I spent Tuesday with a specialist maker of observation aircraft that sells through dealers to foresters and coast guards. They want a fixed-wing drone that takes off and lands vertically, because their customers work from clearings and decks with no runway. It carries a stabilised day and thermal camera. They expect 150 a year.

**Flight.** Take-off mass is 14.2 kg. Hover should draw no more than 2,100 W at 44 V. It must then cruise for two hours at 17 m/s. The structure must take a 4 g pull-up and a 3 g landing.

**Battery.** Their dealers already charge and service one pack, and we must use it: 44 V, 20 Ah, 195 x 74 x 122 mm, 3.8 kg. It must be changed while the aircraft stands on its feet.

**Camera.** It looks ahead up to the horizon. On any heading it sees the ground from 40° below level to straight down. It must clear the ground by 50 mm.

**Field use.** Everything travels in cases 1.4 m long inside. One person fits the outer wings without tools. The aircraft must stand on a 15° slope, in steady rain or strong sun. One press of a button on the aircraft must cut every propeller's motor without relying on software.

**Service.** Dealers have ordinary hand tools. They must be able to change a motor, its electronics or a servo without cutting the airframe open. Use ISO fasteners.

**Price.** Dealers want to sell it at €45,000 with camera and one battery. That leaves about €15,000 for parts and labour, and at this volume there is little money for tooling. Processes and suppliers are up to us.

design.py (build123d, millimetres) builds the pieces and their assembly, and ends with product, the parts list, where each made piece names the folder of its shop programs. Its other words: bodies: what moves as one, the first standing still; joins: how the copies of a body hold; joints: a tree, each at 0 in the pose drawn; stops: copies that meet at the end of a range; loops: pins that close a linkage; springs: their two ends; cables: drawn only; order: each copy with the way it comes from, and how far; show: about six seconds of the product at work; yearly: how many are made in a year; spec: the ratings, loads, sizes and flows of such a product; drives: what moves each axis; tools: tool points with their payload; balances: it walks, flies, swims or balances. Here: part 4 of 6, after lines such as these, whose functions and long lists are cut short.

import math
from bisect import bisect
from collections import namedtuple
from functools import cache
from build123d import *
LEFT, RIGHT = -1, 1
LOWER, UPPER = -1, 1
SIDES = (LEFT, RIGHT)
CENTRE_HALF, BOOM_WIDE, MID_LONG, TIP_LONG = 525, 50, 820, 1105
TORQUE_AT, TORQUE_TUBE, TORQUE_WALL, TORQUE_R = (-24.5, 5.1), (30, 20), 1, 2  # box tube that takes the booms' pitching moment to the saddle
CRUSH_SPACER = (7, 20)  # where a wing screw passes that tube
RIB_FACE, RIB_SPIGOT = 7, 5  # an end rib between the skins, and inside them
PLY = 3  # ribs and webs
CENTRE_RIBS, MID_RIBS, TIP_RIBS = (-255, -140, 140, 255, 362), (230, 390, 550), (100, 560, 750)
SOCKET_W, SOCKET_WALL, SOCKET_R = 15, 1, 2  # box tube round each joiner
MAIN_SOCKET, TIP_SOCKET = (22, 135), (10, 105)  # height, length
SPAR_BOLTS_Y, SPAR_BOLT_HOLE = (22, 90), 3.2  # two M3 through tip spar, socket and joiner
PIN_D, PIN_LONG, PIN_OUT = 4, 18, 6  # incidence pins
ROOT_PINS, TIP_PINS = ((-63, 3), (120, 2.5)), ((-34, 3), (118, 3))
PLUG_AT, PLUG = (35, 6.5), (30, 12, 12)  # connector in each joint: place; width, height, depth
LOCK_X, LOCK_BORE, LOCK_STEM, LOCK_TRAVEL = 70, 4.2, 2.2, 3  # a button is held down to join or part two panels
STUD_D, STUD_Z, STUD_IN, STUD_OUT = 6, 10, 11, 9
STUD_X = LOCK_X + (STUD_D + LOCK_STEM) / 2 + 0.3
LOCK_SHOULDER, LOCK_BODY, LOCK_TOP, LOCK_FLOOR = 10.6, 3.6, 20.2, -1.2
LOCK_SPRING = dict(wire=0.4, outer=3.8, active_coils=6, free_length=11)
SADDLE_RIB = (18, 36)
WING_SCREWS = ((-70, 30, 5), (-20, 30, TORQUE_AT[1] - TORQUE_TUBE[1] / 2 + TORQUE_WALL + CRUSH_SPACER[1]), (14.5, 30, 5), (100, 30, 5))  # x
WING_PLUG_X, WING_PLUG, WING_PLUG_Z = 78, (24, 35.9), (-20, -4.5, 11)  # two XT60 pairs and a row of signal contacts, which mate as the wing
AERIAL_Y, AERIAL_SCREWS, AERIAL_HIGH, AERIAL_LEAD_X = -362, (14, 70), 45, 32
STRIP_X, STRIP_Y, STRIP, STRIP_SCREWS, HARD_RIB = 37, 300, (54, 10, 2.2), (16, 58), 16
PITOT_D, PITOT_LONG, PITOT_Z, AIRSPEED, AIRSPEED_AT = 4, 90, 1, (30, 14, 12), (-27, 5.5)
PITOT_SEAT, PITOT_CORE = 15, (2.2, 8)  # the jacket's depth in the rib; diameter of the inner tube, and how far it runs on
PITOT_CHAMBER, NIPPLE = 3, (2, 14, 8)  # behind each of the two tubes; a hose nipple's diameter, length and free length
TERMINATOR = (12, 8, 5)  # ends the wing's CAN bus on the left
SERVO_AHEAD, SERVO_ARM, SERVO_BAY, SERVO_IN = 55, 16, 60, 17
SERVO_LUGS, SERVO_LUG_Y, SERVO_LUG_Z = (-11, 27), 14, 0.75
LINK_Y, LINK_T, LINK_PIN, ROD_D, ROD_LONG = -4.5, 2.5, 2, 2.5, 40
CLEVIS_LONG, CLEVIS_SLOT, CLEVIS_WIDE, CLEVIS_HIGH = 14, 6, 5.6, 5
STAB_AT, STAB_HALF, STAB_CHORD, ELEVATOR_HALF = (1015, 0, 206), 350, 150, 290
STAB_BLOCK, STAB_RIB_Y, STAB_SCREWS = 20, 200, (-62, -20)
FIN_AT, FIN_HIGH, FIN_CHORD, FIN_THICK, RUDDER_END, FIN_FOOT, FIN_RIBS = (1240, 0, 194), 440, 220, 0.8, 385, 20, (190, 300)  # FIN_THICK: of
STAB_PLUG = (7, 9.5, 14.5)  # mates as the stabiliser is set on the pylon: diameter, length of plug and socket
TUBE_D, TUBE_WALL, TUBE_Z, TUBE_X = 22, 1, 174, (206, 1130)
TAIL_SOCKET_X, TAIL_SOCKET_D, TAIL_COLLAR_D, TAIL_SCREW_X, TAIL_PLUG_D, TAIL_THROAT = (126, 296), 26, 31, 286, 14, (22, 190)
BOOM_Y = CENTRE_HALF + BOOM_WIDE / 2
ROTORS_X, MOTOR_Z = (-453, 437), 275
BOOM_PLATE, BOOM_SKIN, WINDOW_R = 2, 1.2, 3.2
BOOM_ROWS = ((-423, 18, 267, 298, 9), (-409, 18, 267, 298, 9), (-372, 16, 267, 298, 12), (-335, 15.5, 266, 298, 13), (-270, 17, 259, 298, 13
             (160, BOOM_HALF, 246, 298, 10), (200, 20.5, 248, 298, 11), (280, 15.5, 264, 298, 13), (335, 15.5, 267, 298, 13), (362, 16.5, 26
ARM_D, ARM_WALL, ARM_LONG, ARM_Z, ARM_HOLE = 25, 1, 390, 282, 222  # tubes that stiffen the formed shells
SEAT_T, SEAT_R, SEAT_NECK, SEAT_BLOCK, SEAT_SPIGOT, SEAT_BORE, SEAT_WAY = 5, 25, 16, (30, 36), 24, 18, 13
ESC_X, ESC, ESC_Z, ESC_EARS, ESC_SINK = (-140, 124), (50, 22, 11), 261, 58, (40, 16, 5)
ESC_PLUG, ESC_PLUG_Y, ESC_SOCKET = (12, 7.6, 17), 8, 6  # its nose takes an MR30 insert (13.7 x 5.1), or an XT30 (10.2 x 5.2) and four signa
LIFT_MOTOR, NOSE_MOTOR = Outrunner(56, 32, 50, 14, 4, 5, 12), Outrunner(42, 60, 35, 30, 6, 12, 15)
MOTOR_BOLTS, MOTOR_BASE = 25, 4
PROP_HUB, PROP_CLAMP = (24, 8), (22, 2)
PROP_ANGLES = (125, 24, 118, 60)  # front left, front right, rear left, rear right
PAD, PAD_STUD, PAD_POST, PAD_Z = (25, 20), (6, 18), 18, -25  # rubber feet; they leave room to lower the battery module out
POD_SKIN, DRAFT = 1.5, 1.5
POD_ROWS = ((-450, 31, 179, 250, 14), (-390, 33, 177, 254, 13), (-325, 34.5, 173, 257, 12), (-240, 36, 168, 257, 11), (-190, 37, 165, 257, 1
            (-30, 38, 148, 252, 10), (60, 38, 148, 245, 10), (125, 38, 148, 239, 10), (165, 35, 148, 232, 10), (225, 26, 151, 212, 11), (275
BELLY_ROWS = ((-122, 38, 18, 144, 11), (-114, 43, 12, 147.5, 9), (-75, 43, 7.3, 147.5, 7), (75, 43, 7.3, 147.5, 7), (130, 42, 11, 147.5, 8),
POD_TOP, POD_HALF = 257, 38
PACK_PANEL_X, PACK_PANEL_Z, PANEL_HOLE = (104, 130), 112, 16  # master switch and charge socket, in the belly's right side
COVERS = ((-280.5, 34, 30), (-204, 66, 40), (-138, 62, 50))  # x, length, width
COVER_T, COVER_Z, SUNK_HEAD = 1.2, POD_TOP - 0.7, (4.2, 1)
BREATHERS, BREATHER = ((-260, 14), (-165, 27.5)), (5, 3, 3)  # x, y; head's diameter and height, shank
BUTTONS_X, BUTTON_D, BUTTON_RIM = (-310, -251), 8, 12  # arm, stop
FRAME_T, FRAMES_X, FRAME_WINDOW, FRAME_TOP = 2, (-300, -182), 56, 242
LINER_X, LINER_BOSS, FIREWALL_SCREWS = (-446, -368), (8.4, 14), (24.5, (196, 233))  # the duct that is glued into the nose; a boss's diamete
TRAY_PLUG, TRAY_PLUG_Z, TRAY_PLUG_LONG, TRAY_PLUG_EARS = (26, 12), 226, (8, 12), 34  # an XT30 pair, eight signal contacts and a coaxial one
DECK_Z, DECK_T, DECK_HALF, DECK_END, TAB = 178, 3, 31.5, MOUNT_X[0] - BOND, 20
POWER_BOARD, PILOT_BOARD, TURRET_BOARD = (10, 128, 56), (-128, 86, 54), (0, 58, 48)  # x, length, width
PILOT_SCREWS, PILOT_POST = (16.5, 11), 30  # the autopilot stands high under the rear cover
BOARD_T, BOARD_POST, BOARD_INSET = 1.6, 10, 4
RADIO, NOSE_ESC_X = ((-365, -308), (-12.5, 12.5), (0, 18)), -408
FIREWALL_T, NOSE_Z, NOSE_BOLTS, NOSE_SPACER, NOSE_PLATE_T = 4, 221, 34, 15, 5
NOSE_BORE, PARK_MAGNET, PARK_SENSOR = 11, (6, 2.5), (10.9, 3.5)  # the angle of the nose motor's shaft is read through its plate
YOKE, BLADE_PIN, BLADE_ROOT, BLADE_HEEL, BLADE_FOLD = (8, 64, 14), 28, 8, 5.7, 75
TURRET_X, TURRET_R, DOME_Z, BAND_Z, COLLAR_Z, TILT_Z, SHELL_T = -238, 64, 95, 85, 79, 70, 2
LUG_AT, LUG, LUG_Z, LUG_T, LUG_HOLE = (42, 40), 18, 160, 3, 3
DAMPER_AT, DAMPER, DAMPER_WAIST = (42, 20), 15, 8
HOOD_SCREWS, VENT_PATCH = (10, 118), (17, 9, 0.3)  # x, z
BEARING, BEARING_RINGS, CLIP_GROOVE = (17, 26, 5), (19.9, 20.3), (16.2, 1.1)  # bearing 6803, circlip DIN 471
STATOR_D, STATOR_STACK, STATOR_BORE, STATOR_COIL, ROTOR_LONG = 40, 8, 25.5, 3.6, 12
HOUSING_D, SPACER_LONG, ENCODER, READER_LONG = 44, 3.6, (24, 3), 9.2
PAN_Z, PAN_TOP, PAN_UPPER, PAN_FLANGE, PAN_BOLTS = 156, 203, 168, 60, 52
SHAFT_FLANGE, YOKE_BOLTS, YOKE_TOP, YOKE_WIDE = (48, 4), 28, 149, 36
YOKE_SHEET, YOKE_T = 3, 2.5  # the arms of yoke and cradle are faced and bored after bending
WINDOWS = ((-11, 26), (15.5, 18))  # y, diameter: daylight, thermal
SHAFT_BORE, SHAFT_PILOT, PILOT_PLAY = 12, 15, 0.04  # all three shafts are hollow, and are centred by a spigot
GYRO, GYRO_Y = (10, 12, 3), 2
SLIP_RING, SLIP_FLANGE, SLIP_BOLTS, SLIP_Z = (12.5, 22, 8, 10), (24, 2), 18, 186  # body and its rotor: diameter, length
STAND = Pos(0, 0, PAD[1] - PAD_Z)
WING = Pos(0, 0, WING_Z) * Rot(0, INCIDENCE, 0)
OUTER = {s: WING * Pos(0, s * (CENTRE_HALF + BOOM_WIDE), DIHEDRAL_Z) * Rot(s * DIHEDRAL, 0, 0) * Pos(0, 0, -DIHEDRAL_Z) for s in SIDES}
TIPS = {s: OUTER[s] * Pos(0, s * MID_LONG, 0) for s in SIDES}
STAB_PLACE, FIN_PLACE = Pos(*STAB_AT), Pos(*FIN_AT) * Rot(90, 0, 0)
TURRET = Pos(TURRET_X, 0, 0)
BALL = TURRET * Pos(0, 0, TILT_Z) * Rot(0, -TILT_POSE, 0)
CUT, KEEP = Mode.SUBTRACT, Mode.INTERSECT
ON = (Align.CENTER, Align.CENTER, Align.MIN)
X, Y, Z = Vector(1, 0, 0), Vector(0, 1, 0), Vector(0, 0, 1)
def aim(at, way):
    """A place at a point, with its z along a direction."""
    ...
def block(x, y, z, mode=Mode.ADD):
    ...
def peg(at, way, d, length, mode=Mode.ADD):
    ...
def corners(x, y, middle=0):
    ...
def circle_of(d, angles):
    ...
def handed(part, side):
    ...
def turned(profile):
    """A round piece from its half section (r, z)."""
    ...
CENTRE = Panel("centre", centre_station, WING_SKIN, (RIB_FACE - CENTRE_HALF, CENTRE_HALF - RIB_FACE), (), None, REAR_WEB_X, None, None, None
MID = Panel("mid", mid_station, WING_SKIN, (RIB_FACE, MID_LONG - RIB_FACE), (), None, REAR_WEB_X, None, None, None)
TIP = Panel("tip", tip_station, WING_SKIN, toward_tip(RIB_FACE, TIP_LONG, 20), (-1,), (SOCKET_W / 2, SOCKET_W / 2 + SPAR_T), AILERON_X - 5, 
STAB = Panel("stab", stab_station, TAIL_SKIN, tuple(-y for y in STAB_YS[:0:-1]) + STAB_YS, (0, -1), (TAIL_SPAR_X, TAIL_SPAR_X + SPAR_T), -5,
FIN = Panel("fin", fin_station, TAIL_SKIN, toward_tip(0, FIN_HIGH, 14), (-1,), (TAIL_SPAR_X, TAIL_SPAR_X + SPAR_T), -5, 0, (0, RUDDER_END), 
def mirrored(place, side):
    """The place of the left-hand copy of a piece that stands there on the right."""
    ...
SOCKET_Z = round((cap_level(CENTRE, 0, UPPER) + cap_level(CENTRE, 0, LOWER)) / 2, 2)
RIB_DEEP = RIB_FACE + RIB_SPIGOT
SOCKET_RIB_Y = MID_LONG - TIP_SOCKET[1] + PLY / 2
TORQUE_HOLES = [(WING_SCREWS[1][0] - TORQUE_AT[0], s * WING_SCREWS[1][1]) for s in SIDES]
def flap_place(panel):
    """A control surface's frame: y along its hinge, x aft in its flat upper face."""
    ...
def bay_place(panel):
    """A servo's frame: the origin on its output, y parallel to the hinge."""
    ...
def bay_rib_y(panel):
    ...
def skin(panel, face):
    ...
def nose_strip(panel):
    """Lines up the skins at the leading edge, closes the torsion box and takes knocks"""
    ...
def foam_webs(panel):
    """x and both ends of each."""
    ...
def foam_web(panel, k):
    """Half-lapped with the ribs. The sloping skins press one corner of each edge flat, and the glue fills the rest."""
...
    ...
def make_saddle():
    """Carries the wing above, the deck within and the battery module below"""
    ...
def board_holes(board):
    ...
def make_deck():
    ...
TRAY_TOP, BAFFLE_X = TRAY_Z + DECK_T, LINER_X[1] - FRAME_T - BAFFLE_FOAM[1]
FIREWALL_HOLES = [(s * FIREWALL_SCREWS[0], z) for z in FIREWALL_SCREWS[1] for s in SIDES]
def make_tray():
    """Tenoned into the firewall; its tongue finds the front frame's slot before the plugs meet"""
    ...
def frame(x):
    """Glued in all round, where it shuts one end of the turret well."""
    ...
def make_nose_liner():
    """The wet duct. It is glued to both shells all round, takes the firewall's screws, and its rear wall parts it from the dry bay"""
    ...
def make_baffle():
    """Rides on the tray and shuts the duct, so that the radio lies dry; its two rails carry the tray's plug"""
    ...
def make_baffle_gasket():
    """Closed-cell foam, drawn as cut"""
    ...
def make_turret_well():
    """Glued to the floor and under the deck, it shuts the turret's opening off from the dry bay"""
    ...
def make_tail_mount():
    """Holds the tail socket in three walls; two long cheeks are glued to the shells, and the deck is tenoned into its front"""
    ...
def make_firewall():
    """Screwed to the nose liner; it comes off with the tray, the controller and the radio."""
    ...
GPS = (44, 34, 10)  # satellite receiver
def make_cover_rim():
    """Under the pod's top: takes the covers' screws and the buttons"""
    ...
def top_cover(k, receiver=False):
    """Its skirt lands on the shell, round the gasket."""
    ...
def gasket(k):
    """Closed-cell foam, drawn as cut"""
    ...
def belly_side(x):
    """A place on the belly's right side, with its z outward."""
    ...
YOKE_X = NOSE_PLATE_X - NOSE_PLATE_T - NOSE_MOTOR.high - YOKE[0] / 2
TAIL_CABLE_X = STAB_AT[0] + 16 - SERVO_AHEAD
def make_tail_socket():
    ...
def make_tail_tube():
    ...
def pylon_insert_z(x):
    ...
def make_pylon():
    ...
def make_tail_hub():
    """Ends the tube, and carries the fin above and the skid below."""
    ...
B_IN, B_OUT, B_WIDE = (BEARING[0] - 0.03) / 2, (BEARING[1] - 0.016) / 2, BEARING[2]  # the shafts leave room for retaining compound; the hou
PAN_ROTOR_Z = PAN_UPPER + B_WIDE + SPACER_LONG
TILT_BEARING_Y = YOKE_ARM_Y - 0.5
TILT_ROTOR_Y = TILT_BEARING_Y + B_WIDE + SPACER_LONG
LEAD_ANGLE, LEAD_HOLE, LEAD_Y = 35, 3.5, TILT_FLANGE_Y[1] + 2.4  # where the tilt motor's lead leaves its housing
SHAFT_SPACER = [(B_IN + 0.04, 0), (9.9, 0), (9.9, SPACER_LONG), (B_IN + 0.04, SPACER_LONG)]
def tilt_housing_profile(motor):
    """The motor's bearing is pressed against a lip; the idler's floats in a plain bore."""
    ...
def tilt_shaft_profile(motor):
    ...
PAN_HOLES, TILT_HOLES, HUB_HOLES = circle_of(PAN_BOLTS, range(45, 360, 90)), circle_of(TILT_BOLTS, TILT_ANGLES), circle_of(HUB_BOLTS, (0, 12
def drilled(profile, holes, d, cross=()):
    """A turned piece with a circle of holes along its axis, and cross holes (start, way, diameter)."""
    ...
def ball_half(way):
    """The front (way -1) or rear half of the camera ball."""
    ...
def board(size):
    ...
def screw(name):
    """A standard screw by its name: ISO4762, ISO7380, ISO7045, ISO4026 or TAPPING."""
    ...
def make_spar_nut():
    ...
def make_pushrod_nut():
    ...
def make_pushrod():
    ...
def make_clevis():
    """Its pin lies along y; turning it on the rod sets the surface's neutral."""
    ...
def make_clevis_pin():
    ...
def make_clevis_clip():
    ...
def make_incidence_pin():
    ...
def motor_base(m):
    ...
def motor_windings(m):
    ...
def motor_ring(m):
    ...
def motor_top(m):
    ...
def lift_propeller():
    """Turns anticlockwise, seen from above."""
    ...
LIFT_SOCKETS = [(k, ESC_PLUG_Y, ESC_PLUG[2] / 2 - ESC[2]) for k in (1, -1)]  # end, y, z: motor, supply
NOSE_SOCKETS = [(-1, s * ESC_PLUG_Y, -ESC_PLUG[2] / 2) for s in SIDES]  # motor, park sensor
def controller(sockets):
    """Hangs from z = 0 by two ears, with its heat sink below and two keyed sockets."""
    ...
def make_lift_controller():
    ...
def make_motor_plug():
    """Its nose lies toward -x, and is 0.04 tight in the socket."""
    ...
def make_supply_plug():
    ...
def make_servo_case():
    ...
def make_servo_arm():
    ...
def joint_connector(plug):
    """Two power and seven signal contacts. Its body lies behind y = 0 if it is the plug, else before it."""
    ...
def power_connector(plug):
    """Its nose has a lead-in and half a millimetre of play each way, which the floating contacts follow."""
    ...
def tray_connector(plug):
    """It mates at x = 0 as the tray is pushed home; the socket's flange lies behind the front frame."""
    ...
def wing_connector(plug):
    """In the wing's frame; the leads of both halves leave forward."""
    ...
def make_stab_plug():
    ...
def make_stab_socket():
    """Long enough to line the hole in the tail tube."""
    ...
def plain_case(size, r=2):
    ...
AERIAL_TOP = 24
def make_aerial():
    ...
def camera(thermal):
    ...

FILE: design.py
def make_turret_coils():
    with BuildPart() as coils:
        for z in (-STATOR_COIL, STATOR_STACK):
            add(tube(STATOR_D - 3, STATOR_BORE + 2.6, STATOR_COIL, z))
        with PolarLocations(16.2, 12):
            Box(3.6, 3.2, STATOR_STACK, align=ON)
        for z in (-STATOR_COIL, STATOR_STACK + STATOR_COIL):
            with Locations((0, 0, z)):
                with PolarLocations(16.2, 12):
                    Box(6.5, 0.8, 1.5 * STATOR_COIL, mode=CUT)
    return coils.part


def make_turret_rotor():
    with BuildPart() as rotor:
        add(tube(STATOR_BORE - 0.8, BEARING[0], ROTOR_LONG))
        with PolarLocations(STATOR_BORE / 2 - 0.4, 14):
            Box(4.2, 0.5, ROTOR_LONG, align=ON, mode=CUT)
    return rotor.part


def make_encoder_reader():
    with BuildPart() as reader:
        block((ENCODER[0] / 2 + 0.6, 18.5), (-6, 6), (0, READER_LONG))
    return reader.part


def make_push_button():
    return turned([(0, -14), (BUTTON_D / 2, -14), (BUTTON_D / 2, 0), (BUTTON_RIM / 2, 0), (BUTTON_RIM / 2 - 0.8, 1.2), (3.6, 1.2), (3.6, 0.8), (3.2, 0.8), (3.2, 1.6), (0, 1.9)])


def tail_connector(plug):
    """Its plug lies in the tube's end, above z = 0, and its socket below."""
    inner = TUBE_D / 2 - TUBE_WALL - 0.05
    return turned([(0, -7), (4.9, -7), (4.9, 0), (inner, 0), (inner, 14), (0, 14)] if plug else [(0, -14), (TAIL_PLUG_D / 2 - 0.05, -14), (TAIL_PLUG_D / 2 - 0.05, 0), (5, 0), (5, -7.2), (0, -7.2)])


def make_pitot_tube():
    """The inner tube takes the total pressure, and runs on beyond the jacket; four holes lead the static pressure into that jacket."""
    r, core, holes = PITOT_D / 2, PITOT_CORE[0] / 2, PITOT_LONG - 5 * PITOT_D
    body = turned([(0.6, -PITOT_CORE[1]), (core, -PITOT_CORE[1]), (core, holes + 2), (r - 0.4, holes + 2), (r - 0.4, 0), (r, 0), (r, PITOT_LONG - 4), (0.9, PITOT_LONG), (0.6, PITOT_LONG)])
    with BuildPart() as probe:
        add(body)
        for way in (X, Y, -X, -Y):
            peg(way * (r - 0.7) + Z * holes, way, 0.6, 1, CUT)
    return probe.part


def pane(d):
    with BuildPart() as glass:
        Cylinder(d / 2, 1.5, align=ON)
    return glass.part


# ---------------------------------------------------------------- the pieces that share a feature tree

def make_centre_lower_skin():
    return skin(CENTRE, LOWER)


def make_centre_upper_skin():
    return skin(CENTRE, UPPER)


def make_centre_spar_cap():
    return cap(CENTRE)


def make_centre_spar_web():
    return spar_web(CENTRE)


def make_centre_rear_web():
    return span_plate(CENTRE, True)


def make_centre_foam_web_a():
    return foam_web(CENTRE, 0)


def make_centre_foam_web_b():
    return foam_web(CENTRE, 1)


def make_centre_foam_web_c():
    return foam_web(CENTRE, 2)


def make_centre_nose_strip():
    return nose_strip(CENTRE)


def make_left_mid_nose_strip():
    return handed(nose_strip(MID), LEFT)


def make_right_mid_nose_strip():
    return handed(nose_strip(MID), RIGHT)


def make_left_tip_nose_strip():
    return handed(nose_strip(TIP), LEFT)


def make_right_tip_nose_strip():
    return handed(nose_strip(TIP), RIGHT)


def make_stab_nose_strip():
    return nose_strip(STAB)


def make_fin_nose_strip():
    return nose_strip(FIN)


def make_crush_spacer():
    return tube(CRUSH_SPACER[0], 4.2, CRUSH_SPACER[1])


def make_wing_plug():
    return wing_connector(True)


def make_centre_rib():
    return rib(CENTRE, CENTRE_RIBS[2])


def make_left_saddle_rib():
    return handed(saddle_rib(), LEFT)


def make_right_saddle_rib():
    return handed(saddle_rib(), RIGHT)


def make_aerial_rib():
    return hard_rib(CENTRE, AERIAL_Y, AERIAL_SCREWS, 2.3)


def make_left_root_rib():
    return handed(end_rib(MID, 0, MAIN_SOCKET[0], ROOT_PINS, True), LEFT)


def make_right_root_rib():
    return end_rib(MID, 0, MAIN_SOCKET[0], ROOT_PINS, True)


def make_main_socket():
    return socket(*MAIN_SOCKET)


def make_joint_socket():
    return joint_connector(False)


def make_joint_plug():
    return joint_connector(True)


def make_lock_button():
    return turned(LOCK_BUTTON)


def make_lock_spring():
    return tube(LOCK_SPRING["outer"], LOCK_SPRING["outer"] - 2 * LOCK_SPRING["wire"], LOCK_SPRING_LONG)


def make_lock_stud():
    return turned(LOCK_STUD)


def make_left_boom_core():
    return handed(boom_core(), LEFT)


def make_right_boom_core():
    return handed(boom_core(), RIGHT)


def make_left_boom_shell():
    return handed(hull_half(BOOM_ROWS, BOOM_SKIN), LEFT)


def make_right_boom_shell():
    return handed(hull_half(BOOM_ROWS, BOOM_SKIN), RIGHT)


def make_main_joiner():
    return joiner(MAIN_JOINER)


def make_lift_motor_base():
    return motor_base(LIFT_MOTOR)


def make_lift_motor_windings():
    return motor_windings(LIFT_MOTOR)


def make_lift_motor_ring():
    return motor_ring(LIFT_MOTOR)


def make_lift_motor_top():
    return motor_top(LIFT_MOTOR)


def make_clockwise_propeller():
    return handed(lift_propeller(), LEFT)


def make_anticlockwise_propeller():
    return lift_propeller()


def make_left_mid_lower_skin():
    return handed(skin(MID, LOWER), LEFT)


def make_left_mid_upper_skin():
    return handed(skin(MID, UPPER), LEFT)


def make_right_mid_lower_skin():
    return handed(skin(MID, LOWER), RIGHT)


def make_right_mid_upper_skin():
    return handed(skin(MID, UPPER), RIGHT)


def make_mid_spar_cap():
    return cap(MID)


def make_mid_spar_web():
    return spar_web(MID)


def make_mid_rear_web():
    return span_plate(MID, True)


def make_mid_foam_web_a():
    return foam_web(MID, 0)


def make_mid_foam_web_b():
    return foam_web(MID, 1)


def make_mid_foam_web_c():
    return foam_web(MID, 2)


def make_mid_rib_a():
    return rib(MID, MID_RIBS[0])


def make_mid_rib_b():
    return rib(MID, MID_RIBS[1])


def make_mid_rib_c():
    return rib(MID, MID_RIBS[2])


def make_socket_rib():
    return rib(MID, SOCKET_RIB_Y, socket=True)


def make_left_outer_rib():
    return end_rib(MID, MID_LONG, TIP_SOCKET[0], TIP_PINS, False)


def make_right_outer_rib():
    return handed(end_rib(MID, MID_LONG, TIP_SOCKET[0], TIP_PINS, False, pitot=True), LEFT)


def make_tip_socket():
    return socket(*TIP_SOCKET)


def make_airspeed_sensor():
    return plain_case(AIRSPEED)


def make_hose_nipple():
    return tube(NIPPLE[0], 1.2, NIPPLE[1])


def make_bus_terminator():
    return plain_case(TERMINATOR)


def make_left_tip_lower_skin():
    return handed(skin(TIP, LOWER), LEFT)


def make_left_tip_upper_skin():
    return handed(skin(TIP, UPPER), LEFT)


def make_right_tip_lower_skin():
    return handed(skin(TIP, LOWER), RIGHT)


def make_right_tip_upper_skin():
    return handed(skin(TIP, UPPER), RIGHT)


def make_left_tip_end_rib():
    return handed(end_rib(TIP, 0, TIP_SOCKET[0], TIP_PINS, True), LEFT)


def make_right_tip_end_rib():
    return handed(end_rib(TIP, 0, TIP_SOCKET[0], TIP_PINS, True), RIGHT)


def make_tip_joiner():
    return joiner(TIP_JOINER, SPAR_BOLTS_Y)


def make_tip_spar():
    return span_plate(TIP, False)


def make_tip_rear_web():
    return span_plate(TIP, True)


def make_tip_foam_web_a():
    return foam_web(TIP, 0)


def make_tip_foam_web_b():
    return foam_web(TIP, 1)


def make_tip_foam_web_c():
    return foam_web(TIP, 2)


def make_spar_socket():
    return socket(*TIP_SOCKET, SPAR_BOLTS_Y)


def make_tip_rib_a():
    return rib(TIP, TIP_RIBS[0])


def make_tip_rib_b():
    return rib(TIP, TIP_RIBS[1])


def make_tip_rib_c():
    return rib(TIP, TIP_RIBS[2])


def make_tip_bay_rib():
    return rib(TIP, bay_rib_y(TIP))


def make_strip_rib():
    return hard_rib(TIP, STRIP_Y, STRIP_SCREWS, 1.8)


def make_stab_lower_skin():
    return skin(STAB, LOWER)


def make_stab_upper_skin():
    return skin(STAB, UPPER)


def make_stab_spar():
    return span_plate(STAB, False)


def make_stab_rear_web():
    return span_plate(STAB, True)


def make_stab_bay_rib():
    return rib(STAB, bay_rib_y(STAB))


def make_stab_rib():
    return rib(STAB, STAB_RIB_Y)


def make_fin_right_skin():
    return skin(FIN, LOWER)


def make_fin_left_skin():
    return skin(FIN, UPPER)


def make_fin_spar():
    return span_plate(FIN, False)


def make_fin_rear_web():
    return span_plate(FIN, True)


def make_fin_bay_rib():
    return rib(FIN, bay_rib_y(FIN))


def make_fin_rib():
    return rib(FIN, FIN_RIBS[0])


def make_fin_top_rib():
    return rib(FIN, FIN_RIBS[1])


def make_pylon_insert():
    return tube(4, 3, 6, -6)


def make_tail_lead_socket():
    return tail_connector(False)


def make_tail_lead_plug():
    return tail_connector(True)


def make_left_aileron():
    return handed(flap(TIP), LEFT)


def make_right_aileron():
    return handed(flap(TIP), RIGHT)


def make_elevator():
    return flap(STAB)


def make_rudder():
    return flap(FIN)


def make_aileron_hinge():
    return hinge_strip(TIP)


def make_elevator_hinge():
    return hinge_strip(STAB)


def make_rudder_hinge():
    return hinge_strip(FIN)


def make_left_aileron_servo_cover():
    return handed(servo_cover(TIP), LEFT)


def make_right_aileron_servo_cover():
    return handed(servo_cover(TIP), RIGHT)


def make_elevator_servo_cover():
    return servo_cover(STAB)


def make_rudder_servo_cover():
    return servo_cover(FIN)


def make_left_pod_shell():
    return handed(hull_half(POD_ROWS, POD_SKIN), LEFT)


def make_right_pod_shell():
    half = hull_half(POD_ROWS, POD_SKIN)
    with BuildPart() as shell:
        add(half)
        for x, y in BREATHERS:
            peg((x, y, POD_TOP), -Z, BREATHER[2] + 0.1, 5, CUT)
    return shell.part


def make_saddle_insert():
    return tube(5, 4, 8, -8)


def make_front_frame():
    return frame(FRAMES_X[0])


def make_middle_frame():
    return frame(FRAMES_X[1])


def make_front_cover():
    return top_cover(0)


def make_middle_cover():
    return top_cover(1)


def make_rear_cover():
    return top_cover(2, receiver=True)


def make_front_gasket():
    return gasket(0)


def make_middle_gasket():
    return gasket(1)


def make_rear_gasket():
    return gasket(2)


def make_stop_button():
    return make_push_button()


def make_wing_socket():
    return wing_connector(False)


def make_tray_plug():
    return tray_connector(True)


def make_tray_socket():
    return tray_connector(False)


def make_liner_insert():
    return make_pylon_insert()


def make_satellite_receiver():
    return plain_case(GPS)


def make_nose_controller():
    return controller(NOSE_SOCKETS)


def make_power_board():
    return board(POWER_BOARD)


def make_autopilot_board():
    return board(PILOT_BOARD)


def make_turret_board():
    return board(TURRET_BOARD)


def make_battery_socket():
    return power_connector(False)


def make_left_belly_shell():
    return handed(hull_half(BELLY_ROWS, POD_SKIN), LEFT)


def make_right_belly_shell():
    half = hull_half(BELLY_ROWS, POD_SKIN)
    with BuildPart() as shell:
        add(half)
        with Locations(*(belly_side(x) for x in PACK_PANEL_X)):
            Cylinder(PANEL_HOLE / 2, 6, mode=CUT)
    return shell.part


def make_hanger_insert():
    return make_saddle_insert()


def make_battery_plug():
    return power_connector(True)


def make_landing_pad():
    r, plate = PAD[0] / 2, PAD[0] / 2 - 1
    return turned([(0, -PAD[1]), (0.84 * r - 1, -PAD[1]), (0.85 * r, 1.2 - PAD[1]), (r, 0), (plate, 0), (plate, -2), (0, -2)])


def make_landing_pad_stud():
    r, plate = PAD_STUD[0] / 2, PAD[0] / 2 - 1
    return turned([(0, -2), (plate, -2), (plate, 0), (r, 0), (r, PAD_STUD[1] - 0.6), (r - 0.6, PAD_STUD[1]), (0, PAD_STUD[1])])


def make_pad_insert():
    return tube(PAD_STUD[0] + 1, PAD_STUD[0], 12.7, -12.7)


def make_park_magnet():
    return turned([(0, 0), (PARK_MAGNET[0] / 2, 0), (PARK_MAGNET[0] / 2, -PARK_MAGNET[1]), (0, -PARK_MAGNET[1])])


def make_park_sensor():
    return turned([(0, 0), (PARK_SENSOR[0] / 2, 0), (PARK_SENSOR[0] / 2, -PARK_SENSOR[1]), (0, -PARK_SENSOR[1])])


def make_nose_spacer():
    return tube(6, 3.2, NOSE_SPACER)


def make_nose_motor_base():
    return motor_base(NOSE_MOTOR)


def make_nose_motor_windings():
    return motor_windings(NOSE_MOTOR)


def make_nose_motor_ring():
    return motor_ring(NOSE_MOTOR)


def make_nose_motor_top():
    return motor_top(NOSE_MOTOR)


def make_bearing_inner_ring():
    return tube(BEARING_RINGS[0], BEARING[0], B_WIDE)


def make_bearing_outer_ring():
    return tube(BEARING[1], BEARING_RINGS[1], B_WIDE)


def make_shaft_spacer():
    return turned(SHAFT_SPACER)


def make_encoder_ring():
    return tube(ENCODER[0], BEARING[0], ENCODER[1])


def make_slip_ring_body():
    (d, long), top = SLIP_RING[:2], SLIP_RING[1] + SLIP_FLANGE[1]
    return drilled([(0, 0), (d / 2, 0), (d / 2, long), (SLIP_FLANGE[0] / 2, long), (SLIP_FLANGE[0] / 2, top), (0, top)], [(0, s * SLIP_BOLTS / 2) for s in SIDES], 2.4)


def make_slip_ring_sleeve():
    """Soft, so that the pan shaft turns the slip ring's rotor without side load, and lets it go again."""
    return tube(SHAFT_BORE + 0.4, SLIP_RING[2] - 0.2, 6, 1 - SLIP_RING[3])


def make_lead_sleeve():
    return tube(LEAD_HOLE + 0.1, 1.6, 5, -3)


def make_gyro():
    return plain_case(GYRO, 1)


def make_vent_patch():
    return plain_case(VENT_PATCH, 2.5)


def make_slip_ring_rotor():
    return turned([(0, -SLIP_RING[3]), (SLIP_RING[2] / 2, -SLIP_RING[3]), (SLIP_RING[2] / 2, -0.1), (0, -0.1)])


def make_idler_housing():
    return drilled(tilt_housing_profile(False), TILT_HOLES, 2.7)


def make_tilt_shaft():
    return drilled(tilt_shaft_profile(True), HUB_HOLES, 2.4)


def make_idler_shaft():
    return drilled(tilt_shaft_profile(False), HUB_HOLES, 2.4)

def make_daylight_camera():
    return camera(False)


def make_thermal_camera():
    return camera(True)


def make_ball_front():
    return ball_half(-1)


def make_ball_rear():
    return ball_half(1)


def make_daylight_window():
    return pane(WINDOWS[0][1])


def make_thermal_window():
    return pane(WINDOWS[1][1])


# ---------------------------------------------------------------- where the copies stand

ABOUT_X, ABOUT_Z = Rot(180, 0, 0), Rot(0, 0, 180)


def placed(piece, places):
    return [STAND * at * piece for at in places]


def pair(place, turn=Pos()):
    """Left and right copy; turn brings a piece that isn't symmetric in its own y round to the other hand."""
    return [mirrored(place, LEFT) * turn, place]


def facing(way):
    return Pos() if way > 0 else ABOUT_Z


def plate_place(panel, rear):
    return Pos(panel.web + PLY / 2 if rear else sum(panel.spar) / 2, 0, 0)


def web_places(place, panel, k):
    return pair(place * Pos(foam_webs(panel)[k][0], 0, 0), ABOUT_Z)


def bays(place, turn=Pos()):
    """The same place in the servo bays of left aileron, right aileron, elevator and rudder."""
    return [*pair(TIPS[RIGHT] * bay_place(TIP) * place, turn), STAB_PLACE * bay_place(STAB) * place, FIN_PLACE * bay_place(FIN) * place]


CENTRE_ENDS = {s: WING * Pos(0, s * CENTRE_HALF, 0) for s in SIDES}
LOCKED = [(CENTRE_ENDS[s], -s) for s in SIDES] + [(OUTER[s], s) for s in SIDES] + [(TIPS[s], s) for s in SIDES]  # each joint's face, and the side on which its lock lies
LOCKS = [at * Pos(LOCK_X, way * RIB_FACE / 2, 0) for at, way in LOCKED]
BOOMS = {s: Pos(0, s * BOOM_Y, 0) for s in SIDES}
SEATS = [Pos(x, s * BOOM_Y, MOTOR_Z) * facing(-x) for x in ROTORS_X for s in SIDES]
ROTORS = [Pos(at.position) * Rot(0, 0, angle) for at, angle in zip(SEATS, PROP_ANGLES)]
BLADES = {s: Pos(YOKE_X, 0, NOSE_Z) * Rot(90 - 90 * s, 0, 0) * Pos(0, BLADE_PIN, 0) for s in SIDES}
TAIL_AXIS = Plane((0, 0, TUBE_Z), x_dir=Z, z_dir=X).location
BOARD_Z, PILOT_Z = DECK_Z + DECK_T + BOARD_POST, DECK_Z + DECK_T + PILOT_POST
CONTROLLERS = [Pos(x, s * BOOM_Y, ESC_Z) * facing(x) for x in ESC_X for s in SIDES]
ESC_MOUTH = ESC[0] / 2 + ESC_SOCKET
NOSE_CONTROLLER, TRAY_JOINT = Pos(NOSE_ESC_X, 0, TRAY_TOP) * ABOUT_X, Pos(FRAMES_X[0], 0, TRAY_PLUG_Z)
LIFT_PLUGS, NOSE_PLUGS = ([Pos(k * ESC_MOUTH, y, z) * facing(k) for k, y, z in sockets] for sockets in (LIFT_SOCKETS, NOSE_SOCKETS))
SENSOR_PLACES = pair(OUTER[RIGHT] * aim((AIRSPEED_AT[0], SOCKET_RIB_Y + PLY / 2, AIRSPEED_AT[1]), Y))
LINK = Pos(0, LINK_Y, -SERVO_ARM)
LINK_PINS = [LINK * aim((x, CLEVIS_WIDE / 2, 0), Y) for x in (0, SERVO_AHEAD)]
SPAR_BOLTS = [Pos(0, y, SOCKET_Z) for y in SPAR_BOLTS_Y]
STAB_JOINT = Pos(TAIL_CABLE_X, 0, STAB_AT[2] + 2 - STAB_PLUG[1])
FEET = [BOOMS[s] * LEG_FOOT for s in SIDES] + [SKID_FOOT]
POSTS = [Pos(x, y, DECK_Z + DECK_T) for x, y in board_holes(POWER_BOARD)] + [TURRET * aim((x, y, YOKE_TOP - YOKE_SHEET), -Z) for x, y in board_holes(TURRET_BOARD)]
LONG_POSTS = [Pos(x, y, DECK_Z + DECK_T) for x, y in board_holes(PILOT_BOARD)]
DAMPERS = [Pos(x, y, LUG_Z + LUG_T) for x, y in corners(*DAMPER_AT, TURRET_X)]
TILT_SIDES = {s: TURRET * Plane((0, 0, TILT_Z), x_dir=X * -s, z_dir=Y * s).location for s in SIDES}
HUBS = {s: BALL * aim((0, 0, 0), Y * s) for s in SIDES}
BEARINGS = [TURRET * Pos(0, 0, z) for z in (PAN_Z, PAN_UPPER)] + [at * Pos(0, 0, TILT_BEARING_Y) for at in TILT_SIDES.values()]
TURRET_MOTORS = [TURRET * Pos(0, 0, PAN_ROTOR_Z), TILT_SIDES[RIGHT] * Pos(0, 0, TILT_ROTOR_Y)]
SCREWS = {
    "Aerial screw": "TAPPING 2.9x13", "Lock plug": "ISO4026 M5x3", "Lift controller screw": "TAPPING 2.2x9.5", "Lift motor screw": "ISO7380 M3x8",
    "Propeller screw": "ISO7380 M3x14", "Stab screw": "ISO4762 M3x20", "Tail screw": "ISO4762 M4x30", "Servo screw": "ISO7045 M2x6",
    "Short wing screw": "ISO4762 M4x20", "Long wing screw": "ISO4762 M4x35", "Radio screw": "ISO7380 M2.5x6", "Nose controller screw": "ISO7380 M2.5x5",
    "Board screw": "ISO7380 M3x6", "Hanger screw": "ISO7380 M4x12", "Nose plate screw": "ISO4762 M3x25", "Nose motor screw": "ISO7380 M3x8",
    "Cowl screw": "ISO4762 M2.5x12", "Blade yoke screw": "ISO4762 M3x12", "Blade screw": "ISO4762 M3x20", "Damper screw": "ISO7380 M4x6",
    "Pan housing screw": "ISO7380 M3x6", "Pan cap screw": "TAPPING 2.2x6.5", "Tilt housing screw": "ISO7380 M2.5x6", "Band screw": "ISO4762 M2.5x6",
    "Dome screw": "TAPPING 2.2x9.5", "Cheek screw": "ISO4762 M2.5x8", "Hub screw": "ISO7045 M2x5", "Camera screw": "ISO7045 M2x6",
    "Ball rear screw": "ISO7045 M2x6", "Ball screw": "TAPPING 2.2x9.5", "Spar screw": "ISO4762 M3x25", "Slip ring screw": "TAPPING 2.2x6.5",
    "Firewall screw": "ISO7380 M3x10", "Tray socket screw": "ISO7380 M2.5x5", "Hood screw": "TAPPING 2.2x9.5",
}

if __name__ == "__main__":
    assembly = Compound(children=[
        STAND * WING * make_centre_lower_skin(),  # Centre lower skin-1
        STAND * WING * make_centre_upper_skin(),  # Centre upper skin-1
        *placed(make_centre_spar_cap(), [WING * cap_place(CENTRE, face) for face in (LOWER, UPPER)]),  # Centre spar cap
        STAND * WING * make_centre_spar_web(),  # Centre spar web-1
        STAND * WING * plate_place(CENTRE, True) * make_centre_rear_web(),  # Centre rear web-1
        *placed(make_centre_foam_web_a(), web_places(WING, CENTRE, 0)),  # Centre foam web A
        *placed(make_centre_foam_web_b(), web_places(WING, CENTRE, 1)),  # Centre foam web B
        *placed(make_centre_foam_web_c(), web_places(WING, CENTRE, 2)),  # Centre foam web C
        *placed(make_centre_nose_strip(), [WING * Pos(0, s * (SADDLE_RIB[1] + CENTRE_HALF - RIB_DEEP) / 2, 0) for s in SIDES]),  # Centre nose strip
        STAND * WING * Pos(TORQUE_AT[0], 0, TORQUE_AT[1]) * make_torque_tube(),  # Torque tube-1
        *placed(make_crush_spacer(), [WING * Pos(TORQUE_AT[0] + x, y, WING_SCREWS[1][2] - CRUSH_SPACER[1]) for x, y in TORQUE_HOLES]),  # Crush spacer
        STAND * WING * Pos(WING_PLUG_X, 0, 0) * make_wing_plug(),  # Wing plug-1
        *placed(make_centre_rib(), [WING * Pos(0, y, 0) for y in CENTRE_RIBS]),  # Centre rib
        STAND * WING * Pos(0, LEFT * sum(SADDLE_RIB) / 2, 0) * make_left_saddle_rib(),  # Left saddle rib-1
        STAND * WING * Pos(0, RIGHT * sum(SADDLE_RIB) / 2, 0) * make_right_saddle_rib(),  # Right saddle rib-1
        STAND * WING * Pos(0, AERIAL_Y, 0) * make_aerial_rib(),  # Aerial rib-1
        STAND * WING * Pos(0, AERIAL_Y, 0) * make_aerial(),  # Aerial-1
        *placed(screw(SCREWS["Aerial screw"]), [WING * Pos(x, AERIAL_Y, z) for x, z in zip(AERIAL_SCREWS, (AERIAL_TOP, AERIAL_TOP - 5))]),  # Aerial screw
        *placed(make_left_root_rib(), [CENTRE_ENDS[RIGHT], OUTER[LEFT]]),  # Left root rib
        *placed(make_right_root_rib(), [CENTRE_ENDS[LEFT], OUTER[RIGHT]]),  # Right root rib
        *placed(make_main_socket(), [at * Pos(0, 0, SOCKET_Z) * facing(way) for at, way in LOCKED[:4]]),  # Main socket
        *placed(make_joint_socket(), [at * Pos(PLUG_AT[0], 0, PLUG_AT[1]) * facing(way) for at, way in LOCKED]),  # Joint socket
        *placed(make_joint_plug(), [at * Pos(PLUG_AT[0], 0, PLUG_AT[1]) * facing(way) for at, way in LOCKED]),  # Joint plug
        *placed(make_lock_button(), LOCKS),  # Lock button
        *placed(make_lock_spring(), [at * Pos(0, 0, LOCK_FLOOR) for at in LOCKS]),  # Lock spring
        *placed(screw(SCREWS["Lock plug"]), [at * aim((0, 0, LOCK_FLOOR - 3), -Z) for at in LOCKS]),  # Lock plug
        *placed(make_lock_stud(), [at * aim((STUD_X, 0, STUD_Z), Y * way) for at, way in LOCKED]),  # Lock stud
        *placed(make_incidence_pin(), [at * aim((x, way * (PIN_OUT - PIN_LONG), z), Y * way) for k, (at, way) in enumerate(LOCKED) for x, z in (ROOT_PINS if k < 4 else TIP_PINS)]),  # Incidence pin
        STAND * BOOMS[LEFT] * make_left_boom_core(),  # Left boom core-1
        STAND * BOOMS[RIGHT] * make_right_boom_core(),  # Right boom core-1
        *placed(make_left_boom_shell(), BOOMS.values()),  # Left boom shell
        *placed(make_right_boom_shell(), BOOMS.values()),  # Right boom shell
        *placed(make_boom_plate(), [at * Pos(0, -way * BOOM_PLATE / 2, 0) for at, way in LOCKED[:4]]),  # Boom plate
        *placed(make_main_joiner(), pair(WING * Pos(0, CENTRE_HALF + BOOM_WIDE, 0), ABOUT_Z)),  # Main joiner
        *placed(make_boom_tube(), [at * Pos(SEAT_BLOCK[1], 0, ARM_Z - MOTOR_Z) for at in SEATS]),  # Boom tube
        *placed(make_cable_bush(), [at * Pos(SEAT_BLOCK[1] + ARM_HOLE, 0, ARM_Z - MOTOR_Z) for at in SEATS]),  # Cable bush
        *placed(make_front_upper_boom_strip(), BOOMS.values()),  # Front upper boom strip
        *placed(make_front_lower_boom_strip(), BOOMS.values()),  # Front lower boom strip
        *placed(make_rear_upper_boom_strip(), BOOMS.values()),  # Rear upper boom strip
        *placed(make_rear_lower_boom_strip(), BOOMS.values()),  # Rear lower boom strip
        *placed(make_motor_seat(), SEATS),  # Motor seat
        *placed(make_lift_controller(), CONTROLLERS),  # Lift controller
        *placed(make_motor_plug(), [at * LIFT_PLUGS[0] for at in CONTROLLERS] + [NOSE_CONTROLLER * NOSE_PLUGS[0]]),  # Motor plug
        *placed(make_supply_plug(), [at * LIFT_PLUGS[1] for at in CONTROLLERS]),  # Supply plug
        *placed(make_controller_cover(), CONTROLLERS[:2]),  # Controller cover
        *placed(make_rear_controller_cover(), CONTROLLERS[2:]),  # Rear controller cover
        *placed(screw(SCREWS["Lift controller screw"]), [at * aim((k * ESC_EARS / 2, 0, ESC_SEAT), -Z) for at in CONTROLLERS for k in (-1, 1)]),  # Lift controller screw
        *placed(make_lift_motor_base(), SEATS),  # Lift motor base
        *placed(make_lift_motor_windings(), SEATS),  # Lift motor windings
        *placed(make_lift_motor_ring(), ROTORS),  # Lift motor ring
        *placed(make_lift_motor_top(), ROTORS),  # Lift motor top
        *placed(screw(SCREWS["Lift motor screw"]), [at * aim((x, y, -SEAT_T), -Z) for at in SEATS for x, y in circle_of(MOTOR_BOLTS, range(0, 360, 90))]),  # Lift motor screw
        *placed(make_clockwise_propeller(), [ROTORS[k] * Pos(0, 0, LIFT_MOTOR.high) for k in (0, 3)]),  # Clockwise propeller
        *placed(make_anticlockwise_propeller(), [ROTORS[k] * Pos(0, 0, LIFT_MOTOR.high) for k in (1, 2)]),  # Anticlockwise propeller
        *placed(make_propeller_clamp(), [ROTORS[k] * Pos(0, 0, LIFT_MOTOR.high + PROP_HUB[1]) for k in (0, 3)]),  # Propeller clamp
        *placed(make_bright_propeller_clamp(), [ROTORS[k] * Pos(0, 0, LIFT_MOTOR.high + PROP_HUB[1]) for k in (1, 2)]),  # Bright propeller clamp
        *placed(screw(SCREWS["Propeller screw"]), [at * Pos(k * LIFT_MOTOR.bolts / 2, 0, LIFT_MOTOR.high + PROP_HUB[1] + PROP_CLAMP[1]) for at in ROTORS for k in (-1, 1)]),  # Propeller screw
        STAND * OUTER[LEFT] * make_left_mid_lower_skin(),  # Left mid lower skin-1
        STAND * OUTER[LEFT] * make_left_mid_upper_skin(),  # Left mid upper skin-1
        STAND * OUTER[RIGHT] * make_right_mid_lower_skin(),  # Right mid lower skin-1
        STAND * OUTER[RIGHT] * make_right_mid_upper_skin(),  # Right mid upper skin-1
        STAND * OUTER[LEFT] * make_left_mid_nose_strip(),  # Left mid nose strip-1
        STAND * OUTER[RIGHT] * make_right_mid_nose_strip(),  # Right mid nose strip-1
        *placed(make_mid_spar_cap(), [at for face in (LOWER, UPPER) for at in pair(OUTER[RIGHT] * cap_place(MID, face), ABOUT_Z)]),  # Mid spar cap
        *placed(make_mid_spar_web(), pair(OUTER[RIGHT], ABOUT_Z)),  # Mid spar web
        *placed(make_mid_rear_web(), pair(OUTER[RIGHT] * plate_place(MID, True), ABOUT_Z)),  # Mid rear web
        *placed(make_mid_foam_web_a(), web_places(OUTER[RIGHT], MID, 0)),  # Mid foam web A
        *placed(make_mid_foam_web_b(), web_places(OUTER[RIGHT], MID, 1)),  # Mid foam web B
        *placed(make_mid_foam_web_c(), web_places(OUTER[RIGHT], MID, 2)),  # Mid foam web C
        *placed(make_mid_rib_a(), pair(OUTER[RIGHT] * Pos(0, MID_RIBS[0], 0))),  # Mid rib A
        *placed(make_mid_rib_b(), pair(OUTER[RIGHT] * Pos(0, MID_RIBS[1], 0))),  # Mid rib B
        *placed(make_mid_rib_c(), pair(OUTER[RIGHT] * Pos(0, MID_RIBS[2], 0))),  # Mid rib C
        *placed(make_socket_rib(), pair(OUTER[RIGHT] * Pos(0, SOCKET_RIB_Y, 0))),  # Socket rib
        *placed(make_socket_sleeve(), pair(OUTER[RIGHT], ABOUT_Z)),  # Socket sleeve
        STAND * TIPS[LEFT] * make_left_outer_rib(),  # Left outer rib-1
        STAND * TIPS[RIGHT] * make_right_outer_rib(),  # Right outer rib-1
        *placed(make_tip_socket(), [at * Pos(0, 0, SOCKET_Z) * facing(-way) for at, way in LOCKED[4:]]),  # Tip socket
        STAND * TIPS[RIGHT] * aim((PITOT_X, -RIB_FACE / 2, PITOT_Z), -X) * make_pitot_tube(),  # Pitot tube-1
        *placed(make_hose_nipple(), [TIPS[RIGHT] * aim((x, -RIB_DEEP - NIPPLE[2], PITOT_Z), Y) for x in NIPPLES_X]),  # Hose nipple
        STAND * SENSOR_PLACES[1] * make_airspeed_sensor(),  # Airspeed sensor-1
        STAND * SENSOR_PLACES[0] * make_bus_terminator(),  # Bus terminator-1
        STAND * TIPS[LEFT] * make_left_tip_lower_skin(),  # Left tip lower skin-1
        STAND * TIPS[LEFT] * make_left_tip_upper_skin(),  # Left tip upper skin-1
        STAND * TIPS[RIGHT] * make_right_tip_lower_skin(),  # Right tip lower skin-1
        STAND * TIPS[RIGHT] * make_right_tip_upper_skin(),  # Right tip upper skin-1
        STAND * TIPS[LEFT] * make_left_tip_nose_strip(),  # Left tip nose strip-1
        STAND * TIPS[RIGHT] * make_right_tip_nose_strip(),  # Right tip nose strip-1
        STAND * TIPS[LEFT] * make_left_tip_end_rib(),  # Left tip end rib-1
        STAND * TIPS[RIGHT] * make_right_tip_end_rib(),  # Right tip end rib-1
        *placed(make_spar_socket(), [at * Pos(0, 0, SOCKET_Z) * facing(way) for at, way in LOCKED[4:]]),  # Spar socket
        *placed(make_tip_joiner(), pair(TIPS[RIGHT], ABOUT_Z)),  # Tip joiner
        *placed(screw(SCREWS["Spar screw"]), [at for bolt in SPAR_BOLTS for at in pair(TIPS[RIGHT] * bolt * aim((-SOCKET_W / 2, 0, 0), -X))]),  # Spar screw
        *placed(make_spar_nut(), [at for bolt in SPAR_BOLTS for at in pair(TIPS[RIGHT] * bolt * aim((TIP.spar[1], 0, 0), X))]),  # Spar nut
        *placed(make_tip_spar(), pair(TIPS[RIGHT] * plate_place(TIP, False), ABOUT_Z)),  # Tip spar
        *placed(make_tip_rear_web(), pair(TIPS[RIGHT] * plate_place(TIP, True), ABOUT_Z)),  # Tip rear web
        *placed(make_tip_foam_web_a(), web_places(TIPS[RIGHT], TIP, 0)),  # Tip foam web A
        *placed(make_tip_foam_web_b(), web_places(TIPS[RIGHT], TIP, 1)),  # Tip foam web B
        *placed(make_tip_foam_web_c(), web_places(TIPS[RIGHT], TIP, 2)),  # Tip foam web C
        *placed(make_tip_rib_a(), pair(TIPS[RIGHT] * Pos(0, TIP_RIBS[0], 0))),  # Tip rib A
        *placed(make_tip_rib_b(), pair(TIPS[RIGHT] * Pos(0, TIP_RIBS[1], 0))),  # Tip rib B
        *placed(make_tip_rib_c(), pair(TIPS[RIGHT] * Pos(0, TIP_RIBS[2], 0))),  # Tip rib C
        *placed(make_tip_bay_rib(), pair(TIPS[RIGHT] * Pos(0, bay_rib_y(TIP), 0))),  # Tip bay rib
        *placed(make_strip_rib(), pair(TIPS[RIGHT] * Pos(0, STRIP_Y, 0))),  # Strip rib
        *placed(make_strip_cover(), pair(TIPS[RIGHT] * Pos(0, STRIP_Y, 0))),  # Strip cover
        STAND * STAB_PLACE * make_stab_lower_skin(),  # Stab lower skin-1
        STAND * STAB_PLACE * make_stab_upper_skin(),  # Stab upper skin-1
        STAND * STAB_PLACE * make_stab_nose_strip(),  # Stab nose strip-1
        STAND * STAB_PLACE * plate_place(STAB, False) * make_stab_spar(),  # Stab spar-1
        STAND * STAB_PLACE * plate_place(STAB, True) * make_stab_rear_web(),  # Stab rear web-1
        STAND * STAB_PLACE * make_stab_block(),  # Stab block-1
        *placed(make_stab_bay_rib(), pair(STAB_PLACE * Pos(0, bay_rib_y(STAB), 0))),  # Stab bay rib
        *placed(make_stab_rib(), pair(STAB_PLACE * Pos(0, STAB_RIB_Y, 0))),  # Stab rib
        *placed(screw(SCREWS["Stab screw"]), [STAB_PLACE * Pos(x, 0, 3) for x in STAB_SCREWS]),  # Stab screw
        STAND * STAB_JOINT * make_stab_plug(),  # Stab plug-1
        STAND * STAB_JOINT * make_stab_socket(),  # Stab socket-1
        STAND * FIN_PLACE * make_fin_right_skin(),  # Fin right skin-1
        STAND * FIN_PLACE * make_fin_left_skin(),  # Fin left skin-1
        STAND * FIN_PLACE * make_fin_nose_strip(),  # Fin nose strip-1
        STAND * FIN_PLACE * plate_place(FIN, False) * make_fin_spar(),  # Fin spar-1
        STAND * FIN_PLACE * plate_place(FIN, True) * make_fin_rear_web(),  # Fin rear web-1
        STAND * FIN_PLACE * Pos(0, bay_rib_y(FIN), 0) * make_fin_bay_rib(),  # Fin bay rib-1
        STAND * FIN_PLACE * Pos(0, FIN_RIBS[0], 0) * make_fin_rib(),  # Fin rib-1
        STAND * FIN_PLACE * Pos(0, FIN_RIBS[1], 0) * make_fin_top_rib(),  # Fin top rib-1
        STAND * Pos(0, 0, TUBE_Z) * make_tail_tube(),  # Tail tube-1
        STAND * make_pylon(),  # Pylon-1
        *placed(make_pylon_insert(), [Pos(STAB_AT[0] + x, 0, pylon_insert_z(x)) for x in STAB_SCREWS]),  # Pylon insert
        STAND * make_tail_hub(),  # Tail hub-1
        STAND * SKID_FOOT * RAKE * make_skid(),  # Skid-1
        *placed(make_leg(), [at * RAKE for at in FEET[:2]]),  # Leg
        *placed(make_leg_shoe(), FEET),  # Leg shoe
        STAND * TAIL_AXIS * make_tail_socket(),  # Tail socket-1
        STAND * Pos(TAIL_SCREW_X, 0, TUBE_Z + TAIL_COLLAR_D / 2 - 1) * screw(SCREWS["Tail screw"]),  # Tail screw-1
        STAND * TAIL_AXIS * Pos(0, 0, TUBE_X[0]) * make_tail_lead_socket(),  # Tail lead socket-1
        STAND * TAIL_AXIS * Pos(0, 0, TUBE_X[0]) * make_tail_lead_plug(),  # Tail lead plug-1
        STAND * mirrored(TIPS[RIGHT] * flap_place(TIP), LEFT) * make_left_aileron(),  # Left aileron-1
        STAND * mirrored(TIPS[RIGHT] * flap_place(TIP), RIGHT) * make_right_aileron(),  # Right aileron-1
        STAND * STAB_PLACE * flap_place(STAB) * make_elevator(),  # Elevator-1
        STAND * FIN_PLACE * flap_place(FIN) * make_rudder(),  # Rudder-1
        *placed(make_aileron_hinge(), pair(TIPS[RIGHT] * flap_place(TIP))),  # Aileron hinge
        STAND * STAB_PLACE * flap_place(STAB) * make_elevator_hinge(),  # Elevator hinge-1
        STAND * FIN_PLACE * flap_place(FIN) * make_rudder_hinge(),  # Rudder hinge-1
        STAND * TIPS[LEFT] * make_left_aileron_servo_cover(),  # Left aileron servo cover-1
        STAND * TIPS[RIGHT] * make_right_aileron_servo_cover(),  # Right aileron servo cover-1
        STAND * STAB_PLACE * make_elevator_servo_cover(),  # Elevator servo cover-1
        STAND * FIN_PLACE * make_rudder_servo_cover(),  # Rudder servo cover-1
        *placed(make_servo_tray(), bays(Pos(0, 0, SERVO_LUG_Z + PLY / 2), ABOUT_X)),  # Servo tray
        *placed(make_servo_case(), bays(Pos(), ABOUT_X)),  # Servo case
        *placed(make_servo_arm(), bays(Pos(), ABOUT_Z)),  # Servo arm
        *placed(screw(SCREWS["Servo screw"]), [at for x in SERVO_LUGS for at in bays(aim((x, SERVO_LUG_Y, -SERVO_LUG_Z - 2), -Z))]),  # Servo screw
        *placed(make_horn(), bays(LINK * Pos(SERVO_AHEAD, 0, 0))),  # Horn
        *placed(make_pushrod(), bays(LINK * aim(((SERVO_AHEAD + ROD_LONG) / 2, 0, 0), X))),  # Pushrod
        *placed(make_pushrod_nut(), bays(LINK * aim((CLEVIS_LONG, 0, 0), X)) + bays(LINK * aim((SERVO_AHEAD - CLEVIS_LONG, 0, 0), -X))),  # Pushrod nut
        *placed(make_clevis(), bays(LINK) + bays(LINK * Pos(SERVO_AHEAD, 0, 0) * ABOUT_Z)),  # Clevis
        *placed(make_clevis_pin(), [at for pin in LINK_PINS for at in bays(pin)]),  # Clevis pin
        *placed(make_clevis_clip(), [at for pin in LINK_PINS for at in bays(pin * Pos(0, 0, -CLEVIS_WIDE - 0.47))]),  # Clevis clip
        STAND * make_left_pod_shell(),  # Left pod shell-1
        STAND * make_right_pod_shell(),  # Right pod shell-1
        STAND * make_saddle(),  # Saddle-1
        STAND * WING * Pos(WING_PLUG_X, 0, 0) * make_wing_socket(),  # Wing socket-1
        *placed(make_saddle_insert(), [WING * Pos(*wing_screw_top(x, s * y)) for x, y, _ in WING_SCREWS for s in SIDES]),  # Saddle insert
        *placed(screw(SCREWS["Short wing screw"]), [WING * Pos(x, s * y, z) for x, y, z in WING_SCREWS if z < 10 for s in SIDES]),  # Short wing screw
        *placed(screw(SCREWS["Long wing screw"]), [WING * Pos(x, s * y, z) for x, y, z in WING_SCREWS if z > 10 for s in SIDES]),  # Long wing screw
        STAND * make_deck(),  # Deck-1
        STAND * make_tray(),  # Tray-1
        STAND * make_front_frame(),  # Front frame-1
        STAND * make_middle_frame(),  # Middle frame-1
        STAND * make_baffle(),  # Baffle-1
        STAND * make_baffle_gasket(),  # Baffle gasket-1

        STAND * TRAY_JOINT * make_tray_plug(),  # Tray plug-1
        STAND * TRAY_JOINT * make_tray_socket(),  # Tray socket-1
        *placed(screw(SCREWS["Tray socket screw"]), [TRAY_JOINT * aim((FRAME_T + 2, s * TRAY_PLUG_EARS / 2, 0), X) for s in SIDES]),  # Tray socket screw
        STAND * make_nose_liner(),  # Nose liner-1
        *placed(make_liner_insert(), [aim((LINER_X[0], y, z), -X) for y, z in FIREWALL_HOLES]),  # Liner insert
        *placed(screw(SCREWS["Firewall screw"]), [aim((LINER_X[0] - FIREWALL_T, y, z), -X) for y, z in FIREWALL_HOLES]),  # Firewall screw
        STAND * make_turret_well(),  # Turret well-1
        STAND * make_tail_mount(),  # Tail mount-1
        STAND * make_firewall(),  # Firewall-1
        STAND * make_cover_rim(),  # Cover rim-1
        STAND * Pos(COVERS[0][0], 0, COVER_Z) * make_front_gasket(),  # Front gasket-1
